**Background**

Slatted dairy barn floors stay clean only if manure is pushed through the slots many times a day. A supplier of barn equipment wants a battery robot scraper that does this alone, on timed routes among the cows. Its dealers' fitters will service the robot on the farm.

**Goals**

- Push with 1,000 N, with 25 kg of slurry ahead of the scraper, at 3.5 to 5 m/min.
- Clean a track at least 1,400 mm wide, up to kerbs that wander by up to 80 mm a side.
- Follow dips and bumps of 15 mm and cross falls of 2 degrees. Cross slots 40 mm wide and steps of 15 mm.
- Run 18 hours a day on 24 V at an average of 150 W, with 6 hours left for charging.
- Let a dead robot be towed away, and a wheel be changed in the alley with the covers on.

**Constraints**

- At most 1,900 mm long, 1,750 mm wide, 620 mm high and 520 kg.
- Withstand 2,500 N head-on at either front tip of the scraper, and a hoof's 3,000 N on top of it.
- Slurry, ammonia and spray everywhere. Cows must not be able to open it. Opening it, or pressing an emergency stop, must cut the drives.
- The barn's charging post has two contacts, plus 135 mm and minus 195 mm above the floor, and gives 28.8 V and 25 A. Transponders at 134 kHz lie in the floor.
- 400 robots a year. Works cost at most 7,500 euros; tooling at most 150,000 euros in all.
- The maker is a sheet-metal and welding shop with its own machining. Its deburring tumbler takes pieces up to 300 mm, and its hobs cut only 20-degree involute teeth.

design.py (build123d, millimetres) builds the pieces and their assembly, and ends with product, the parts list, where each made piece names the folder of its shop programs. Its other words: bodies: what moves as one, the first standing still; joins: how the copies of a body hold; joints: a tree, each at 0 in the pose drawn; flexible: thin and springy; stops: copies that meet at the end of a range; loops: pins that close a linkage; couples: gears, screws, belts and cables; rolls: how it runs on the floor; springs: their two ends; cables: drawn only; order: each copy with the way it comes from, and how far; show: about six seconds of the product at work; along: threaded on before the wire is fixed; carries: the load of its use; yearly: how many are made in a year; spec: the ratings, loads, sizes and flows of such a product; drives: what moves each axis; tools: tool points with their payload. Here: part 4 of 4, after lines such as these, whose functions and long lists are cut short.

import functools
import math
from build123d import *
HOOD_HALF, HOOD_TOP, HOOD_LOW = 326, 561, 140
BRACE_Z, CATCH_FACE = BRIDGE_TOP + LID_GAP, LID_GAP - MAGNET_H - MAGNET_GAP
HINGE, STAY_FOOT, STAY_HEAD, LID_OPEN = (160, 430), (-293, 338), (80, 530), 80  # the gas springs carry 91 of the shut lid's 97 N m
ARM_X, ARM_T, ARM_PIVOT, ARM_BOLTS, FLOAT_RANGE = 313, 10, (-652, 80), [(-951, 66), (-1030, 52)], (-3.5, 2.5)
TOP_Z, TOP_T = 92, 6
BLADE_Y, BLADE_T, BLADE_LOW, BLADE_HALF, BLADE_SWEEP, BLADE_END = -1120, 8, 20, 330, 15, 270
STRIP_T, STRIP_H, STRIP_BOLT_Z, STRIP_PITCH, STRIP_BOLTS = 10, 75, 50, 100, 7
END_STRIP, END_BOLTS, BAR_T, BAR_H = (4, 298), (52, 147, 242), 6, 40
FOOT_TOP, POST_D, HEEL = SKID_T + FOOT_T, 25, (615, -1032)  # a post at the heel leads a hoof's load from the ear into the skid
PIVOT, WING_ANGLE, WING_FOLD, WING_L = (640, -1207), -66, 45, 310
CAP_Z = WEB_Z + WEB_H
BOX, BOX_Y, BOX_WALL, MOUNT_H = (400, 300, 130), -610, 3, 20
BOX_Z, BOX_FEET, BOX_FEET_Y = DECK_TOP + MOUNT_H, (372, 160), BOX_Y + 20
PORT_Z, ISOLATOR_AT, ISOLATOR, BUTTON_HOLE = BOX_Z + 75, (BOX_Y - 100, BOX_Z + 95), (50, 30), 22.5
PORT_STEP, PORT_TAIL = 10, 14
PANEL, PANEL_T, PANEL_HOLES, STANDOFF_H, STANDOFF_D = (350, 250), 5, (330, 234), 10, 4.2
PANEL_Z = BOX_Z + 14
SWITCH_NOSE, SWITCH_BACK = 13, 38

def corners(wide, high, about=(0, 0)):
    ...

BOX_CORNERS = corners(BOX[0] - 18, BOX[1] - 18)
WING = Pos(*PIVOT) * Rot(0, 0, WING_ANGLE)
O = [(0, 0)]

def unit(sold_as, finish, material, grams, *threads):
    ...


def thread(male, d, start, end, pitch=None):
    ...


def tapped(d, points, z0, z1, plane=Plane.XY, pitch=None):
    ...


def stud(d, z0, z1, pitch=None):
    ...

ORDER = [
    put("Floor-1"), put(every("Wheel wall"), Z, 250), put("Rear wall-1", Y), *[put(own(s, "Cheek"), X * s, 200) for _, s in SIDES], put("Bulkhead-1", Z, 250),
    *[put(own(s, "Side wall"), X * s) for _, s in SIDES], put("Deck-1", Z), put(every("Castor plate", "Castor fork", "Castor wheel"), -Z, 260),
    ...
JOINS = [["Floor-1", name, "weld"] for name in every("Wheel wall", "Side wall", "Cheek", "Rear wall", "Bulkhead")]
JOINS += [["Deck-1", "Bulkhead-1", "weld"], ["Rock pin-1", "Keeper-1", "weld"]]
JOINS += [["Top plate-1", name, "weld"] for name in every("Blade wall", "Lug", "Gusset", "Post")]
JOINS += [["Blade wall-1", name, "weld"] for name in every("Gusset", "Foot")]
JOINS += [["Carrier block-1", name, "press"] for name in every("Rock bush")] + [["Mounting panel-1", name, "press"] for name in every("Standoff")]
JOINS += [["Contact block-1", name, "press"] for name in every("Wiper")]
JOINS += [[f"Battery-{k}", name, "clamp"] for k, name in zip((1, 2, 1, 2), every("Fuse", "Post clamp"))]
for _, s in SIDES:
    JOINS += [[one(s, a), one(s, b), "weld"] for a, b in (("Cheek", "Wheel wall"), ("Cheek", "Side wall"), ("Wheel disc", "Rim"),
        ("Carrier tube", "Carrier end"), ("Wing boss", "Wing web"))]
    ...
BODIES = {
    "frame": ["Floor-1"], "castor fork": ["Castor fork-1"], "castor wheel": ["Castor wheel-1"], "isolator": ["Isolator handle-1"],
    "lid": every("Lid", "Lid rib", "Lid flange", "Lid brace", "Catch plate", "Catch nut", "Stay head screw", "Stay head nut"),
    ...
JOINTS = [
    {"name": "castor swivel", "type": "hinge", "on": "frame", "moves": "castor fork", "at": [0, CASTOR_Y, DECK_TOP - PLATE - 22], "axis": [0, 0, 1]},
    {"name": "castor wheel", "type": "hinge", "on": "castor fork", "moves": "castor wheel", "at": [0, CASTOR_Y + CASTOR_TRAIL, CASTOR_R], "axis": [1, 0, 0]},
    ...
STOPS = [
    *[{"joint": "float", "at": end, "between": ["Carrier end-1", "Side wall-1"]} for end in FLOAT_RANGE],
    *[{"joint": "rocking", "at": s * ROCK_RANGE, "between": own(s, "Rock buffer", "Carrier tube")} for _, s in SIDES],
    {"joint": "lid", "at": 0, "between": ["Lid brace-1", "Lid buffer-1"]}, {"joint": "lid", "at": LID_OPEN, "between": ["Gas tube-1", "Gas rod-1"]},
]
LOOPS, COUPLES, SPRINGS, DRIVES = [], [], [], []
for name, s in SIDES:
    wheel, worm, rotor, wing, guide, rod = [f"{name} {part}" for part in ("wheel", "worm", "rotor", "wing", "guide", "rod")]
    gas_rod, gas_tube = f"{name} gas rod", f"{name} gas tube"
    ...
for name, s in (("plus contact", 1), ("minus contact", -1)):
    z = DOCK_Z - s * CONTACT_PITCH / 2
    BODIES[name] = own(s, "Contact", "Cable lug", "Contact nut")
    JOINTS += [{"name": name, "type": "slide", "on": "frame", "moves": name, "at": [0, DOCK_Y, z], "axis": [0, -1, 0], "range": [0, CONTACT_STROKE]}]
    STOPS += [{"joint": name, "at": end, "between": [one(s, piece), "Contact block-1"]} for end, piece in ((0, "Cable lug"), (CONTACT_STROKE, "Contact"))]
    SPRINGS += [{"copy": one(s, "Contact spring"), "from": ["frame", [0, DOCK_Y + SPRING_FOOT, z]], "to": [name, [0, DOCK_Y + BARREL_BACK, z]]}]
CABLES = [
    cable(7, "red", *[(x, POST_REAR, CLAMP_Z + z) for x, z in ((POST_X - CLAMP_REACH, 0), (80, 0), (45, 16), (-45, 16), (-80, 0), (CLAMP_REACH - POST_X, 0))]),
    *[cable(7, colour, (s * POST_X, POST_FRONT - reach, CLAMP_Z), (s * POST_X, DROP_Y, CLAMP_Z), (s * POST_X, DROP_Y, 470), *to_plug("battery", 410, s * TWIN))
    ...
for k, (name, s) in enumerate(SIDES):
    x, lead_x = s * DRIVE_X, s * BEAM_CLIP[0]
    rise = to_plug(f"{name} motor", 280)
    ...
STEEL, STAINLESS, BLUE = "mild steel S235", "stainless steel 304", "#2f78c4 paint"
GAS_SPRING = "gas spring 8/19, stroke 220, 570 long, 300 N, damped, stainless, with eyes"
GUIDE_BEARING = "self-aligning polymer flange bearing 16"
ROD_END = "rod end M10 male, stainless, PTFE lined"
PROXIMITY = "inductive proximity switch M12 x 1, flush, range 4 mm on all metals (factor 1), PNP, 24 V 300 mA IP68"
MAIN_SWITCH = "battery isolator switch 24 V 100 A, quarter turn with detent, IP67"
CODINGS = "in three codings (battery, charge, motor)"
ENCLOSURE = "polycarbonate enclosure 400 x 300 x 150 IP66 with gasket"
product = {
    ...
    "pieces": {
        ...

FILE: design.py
        "Wiper": unit("rod wiper 30 x 38 x 5", "black rubber", "rubber NBR", 3),
        "Guide housing": unit(GUIDE_BEARING, "black plastic", "PA6", 20), "Guide ball": unit(GUIDE_BEARING, "white plastic", "acetal (POM)", 8),
        "Rod end": unit(ROD_END, "stainless steel", STAINLESS, 50, thread(True, 10, (-48, 0, 0), (-20, 0, 0))),
        "Rod end ball": unit(ROD_END, "stainless steel", "stainless steel 420", 16),
        "Rod magnet": unit("position magnet ring 32 x 10.5 x 6, sealed", "stainless steel", STAINLESS, 32),
        "Gas tube": unit(GAS_SPRING, "stainless steel", STAINLESS, 220), "Gas rod": unit(GAS_SPRING, "stainless steel", STAINLESS, 130),
        "Catch magnet": unit("neodymium pot magnet 40 x 8 with M6 stud, 100 N across 3 mm", "nickel", STEEL, 75, stud(6, 0, -12)),
        "Catch plate": unit("magnet counterplate 40 with M6 stud", "stainless steel", "stainless steel 430", 33, stud(6, CATCH_FACE - 3, -10)),
        "Battery": unit("lead gel battery 12 V 110 Ah", "grey plastic", "ABS", 37500),
        "Box": unit(ENCLOSURE, "light grey plastic", "PC", 1200, *tapped(4, BOX_CORNERS, BOX[2], BOX[2] - 14),
                    *tapped(4, corners(*PANEL_HOLES), PANEL_Z - BOX_Z, PANEL_Z - BOX_Z - 10)),
        "Box lid": unit(ENCLOSURE, "clear", "PC", 530),
        "Power socket": unit(f"keyed panel socket M25 x 1.5, four poles 25 A, IP67, {CODINGS}", "nickel", "brass C360", 60, stud(25, 0, PORT_STEP, 1.5),
                             stud(23, PORT_STEP, 2 * PORT_STEP, 1)),
        "Power socket nut": unit("locknut M25 x 1.5", "black plastic", "PA6", 3, *tapped(25, O, 0, 5, pitch=1.5)),
        "Power plug": unit(f"keyed cable plug M23, four poles 25 A, IP67, {CODINGS}", "nickel", "brass C360", 110, *tapped(23, O, 0, PORT_STEP + 1, pitch=1)),
        "Signal socket": unit("keyed panel socket M16 x 1.5 for M12 plugs, five poles 4 A, IP67", "nickel", "brass C360", 22, stud(16, 0, PORT_STEP, 1.5),
                              stud(12, PORT_STEP, 2 * PORT_STEP, 1)),
        "Signal socket nut": unit("locknut M16 x 1.5", "black plastic", "PA6", 1, *tapped(16, O, 0, 5, pitch=1.5)),
        "Signal plug": unit("keyed cable plug M12, five poles 4 A, IP67", "nickel", "brass C360", 30, *tapped(12, O, 0, PORT_STEP + 1, pitch=1)),
        "Harness clip": unit("rubber-lined P-clip 15", "stainless steel", STAINLESS, 5),
        **{name: unit("rubber-lined P-clip 5", "stainless steel", STAINLESS, 3) for name in ("Beam clip", "Deck clip")},
        "Reader": unit("transponder reader module 134 kHz 5 V", "black plastic", "ABS", 25),
        "Gyroscope": unit("yaw gyroscope module 5 V", "black plastic", "ABS", 25), "Radio": unit("radio modem module 868 MHz 5 V", "black plastic", "ABS", 25),
        "Coil": unit("potted transponder antenna 134 kHz", "black plastic", "ABS", 400),
        "Wing sensor": unit("linear Hall position sensor 100 mm 5 V IP69K", "black plastic", "PBT-GF30", 70),
        **{name: unit(PROXIMITY, "stainless steel", STAINLESS, 30, stud(12, -SWITCH_NOSE, SWITCH_BACK - 5, 1))
           for name in ("Lift switch", "Lid switch")},
        "Plug": unit("blanking plug M12 x 1", "stainless steel", STAINLESS, 22, stud(12, 0, -8, 1)),
        "Fuse": unit("battery post fuse 40 A 32 V, with clamp and sealed cover", "red plastic", "PBT-GF30 V0", 130),
        "Post clamp": unit("battery post clamp with insulating cover", "black plastic", "PBT-GF30 V0", 90),
        "Isolator": unit(MAIN_SWITCH, "black plastic", "PBT-GF30 V0", 200, stud(ISOLATOR[0], 0, -20, 1.5)),
        "Isolator handle": unit(MAIN_SWITCH, "red plastic", "PA6", 25),
        "Isolator nut": unit("locknut M50 x 1.5", "black plastic", "PA6", 6, *tapped(ISOLATOR[0], O, 0, 5, pitch=1.5)),
        "Contactor": unit("sealed contactor 24 V 80 A, coil 4 W", "black plastic", "PBT-GF30 V0", 400),
        "Charge relay": unit("sealed relay 24 V 50 A, coil 2 W", "black plastic", "PBT-GF30 V0", 150),
        "Control fuse": unit("sealed fuse holder with 3 A fuse 32 V", "black plastic", "PBT-GF30 V0", 60),
        "Busbar": unit("busbar with two studs 100 A", "black plastic", "PBT-GF30 V0", 70),
        "Stop button": unit("emergency stop button head 22 mm IP67", "red plastic", "PA6", 45, stud(22, 0, -14, 1.5)),
        "Stop contacts": unit("stop button contact block 24 V 3 A IP67, normally closed", "black plastic", "PA6", 40, *tapped(22, O, 0, 15, pitch=1.5)),
        "Cable lug": unit("angled cable lug 10 mm2 M8", "tin", "copper", 9),
    },
    "bodies": BODIES, "joins": JOINS, "joints": JOINTS, "stops": STOPS, "loops": LOOPS, "couples": COUPLES, "springs": SPRINGS, "drives": DRIVES,
    "cables": CABLES, "order": ORDER,
    "rolls": {"along": [0, -1, 0], "wheels": [["left wheel", "Tyre-1"], ["right wheel", "Tyre-2"], ["castor wheel", "Castor wheel-1"]]},
    # The payload is slurry that the blade pushes along the floor and doesn't carry
    "tools": [{"on": "Centre bar-1", "at": [0, BLADE_Y - STRIP_T - BAR_T, STRIP_BOLT_Z], "payload_kg": 25}],
    "carries": [{"on": ["Blade wall-1"], "newtons": 1000, "way": [0, 1, 0]}],
    "show": [
        {"move": {"roll": 450}, "seconds": 1.4},
        {"move": {"roll": 800, "right wing": WING_FOLD}, "seconds": 1.1},
        {"move": {"roll": 1150, "right wing": 0, "left wing": WING_FOLD, "float": FLOAT_RANGE[1], "rocking": 1.5}, "seconds": 1.1},
        {"move": {"roll": 1400, "left wing": 0, "float": 0, "rocking": 0}, "seconds": 0.9},
        {"move": {"lid": LID_OPEN}, "seconds": 1.2},
        {"move": {"lid": 0}, "seconds": 1},
    ],
    # The loads are both drives' peak thrust met by one wing's tip, and a walking cow's hoof on an ear of the top plate.
    "spec": {"grams": 460000, "size": [1570, 1700, HOOD_TOP], "volts": 24, "watts": 150, "run_hours": 18,
             "loads": [{"on": "Left cap-1", "newtons": 2500, "way": [0, 1, 0], "at": list((WING * Pos(WING_L, 0, CAP_Z)).position)},
                       {"on": "Top plate-1", "newtons": 3000, "way": [0, 0, -1], "at": [*HEEL, TOP_Z + TOP_T]}]},
}
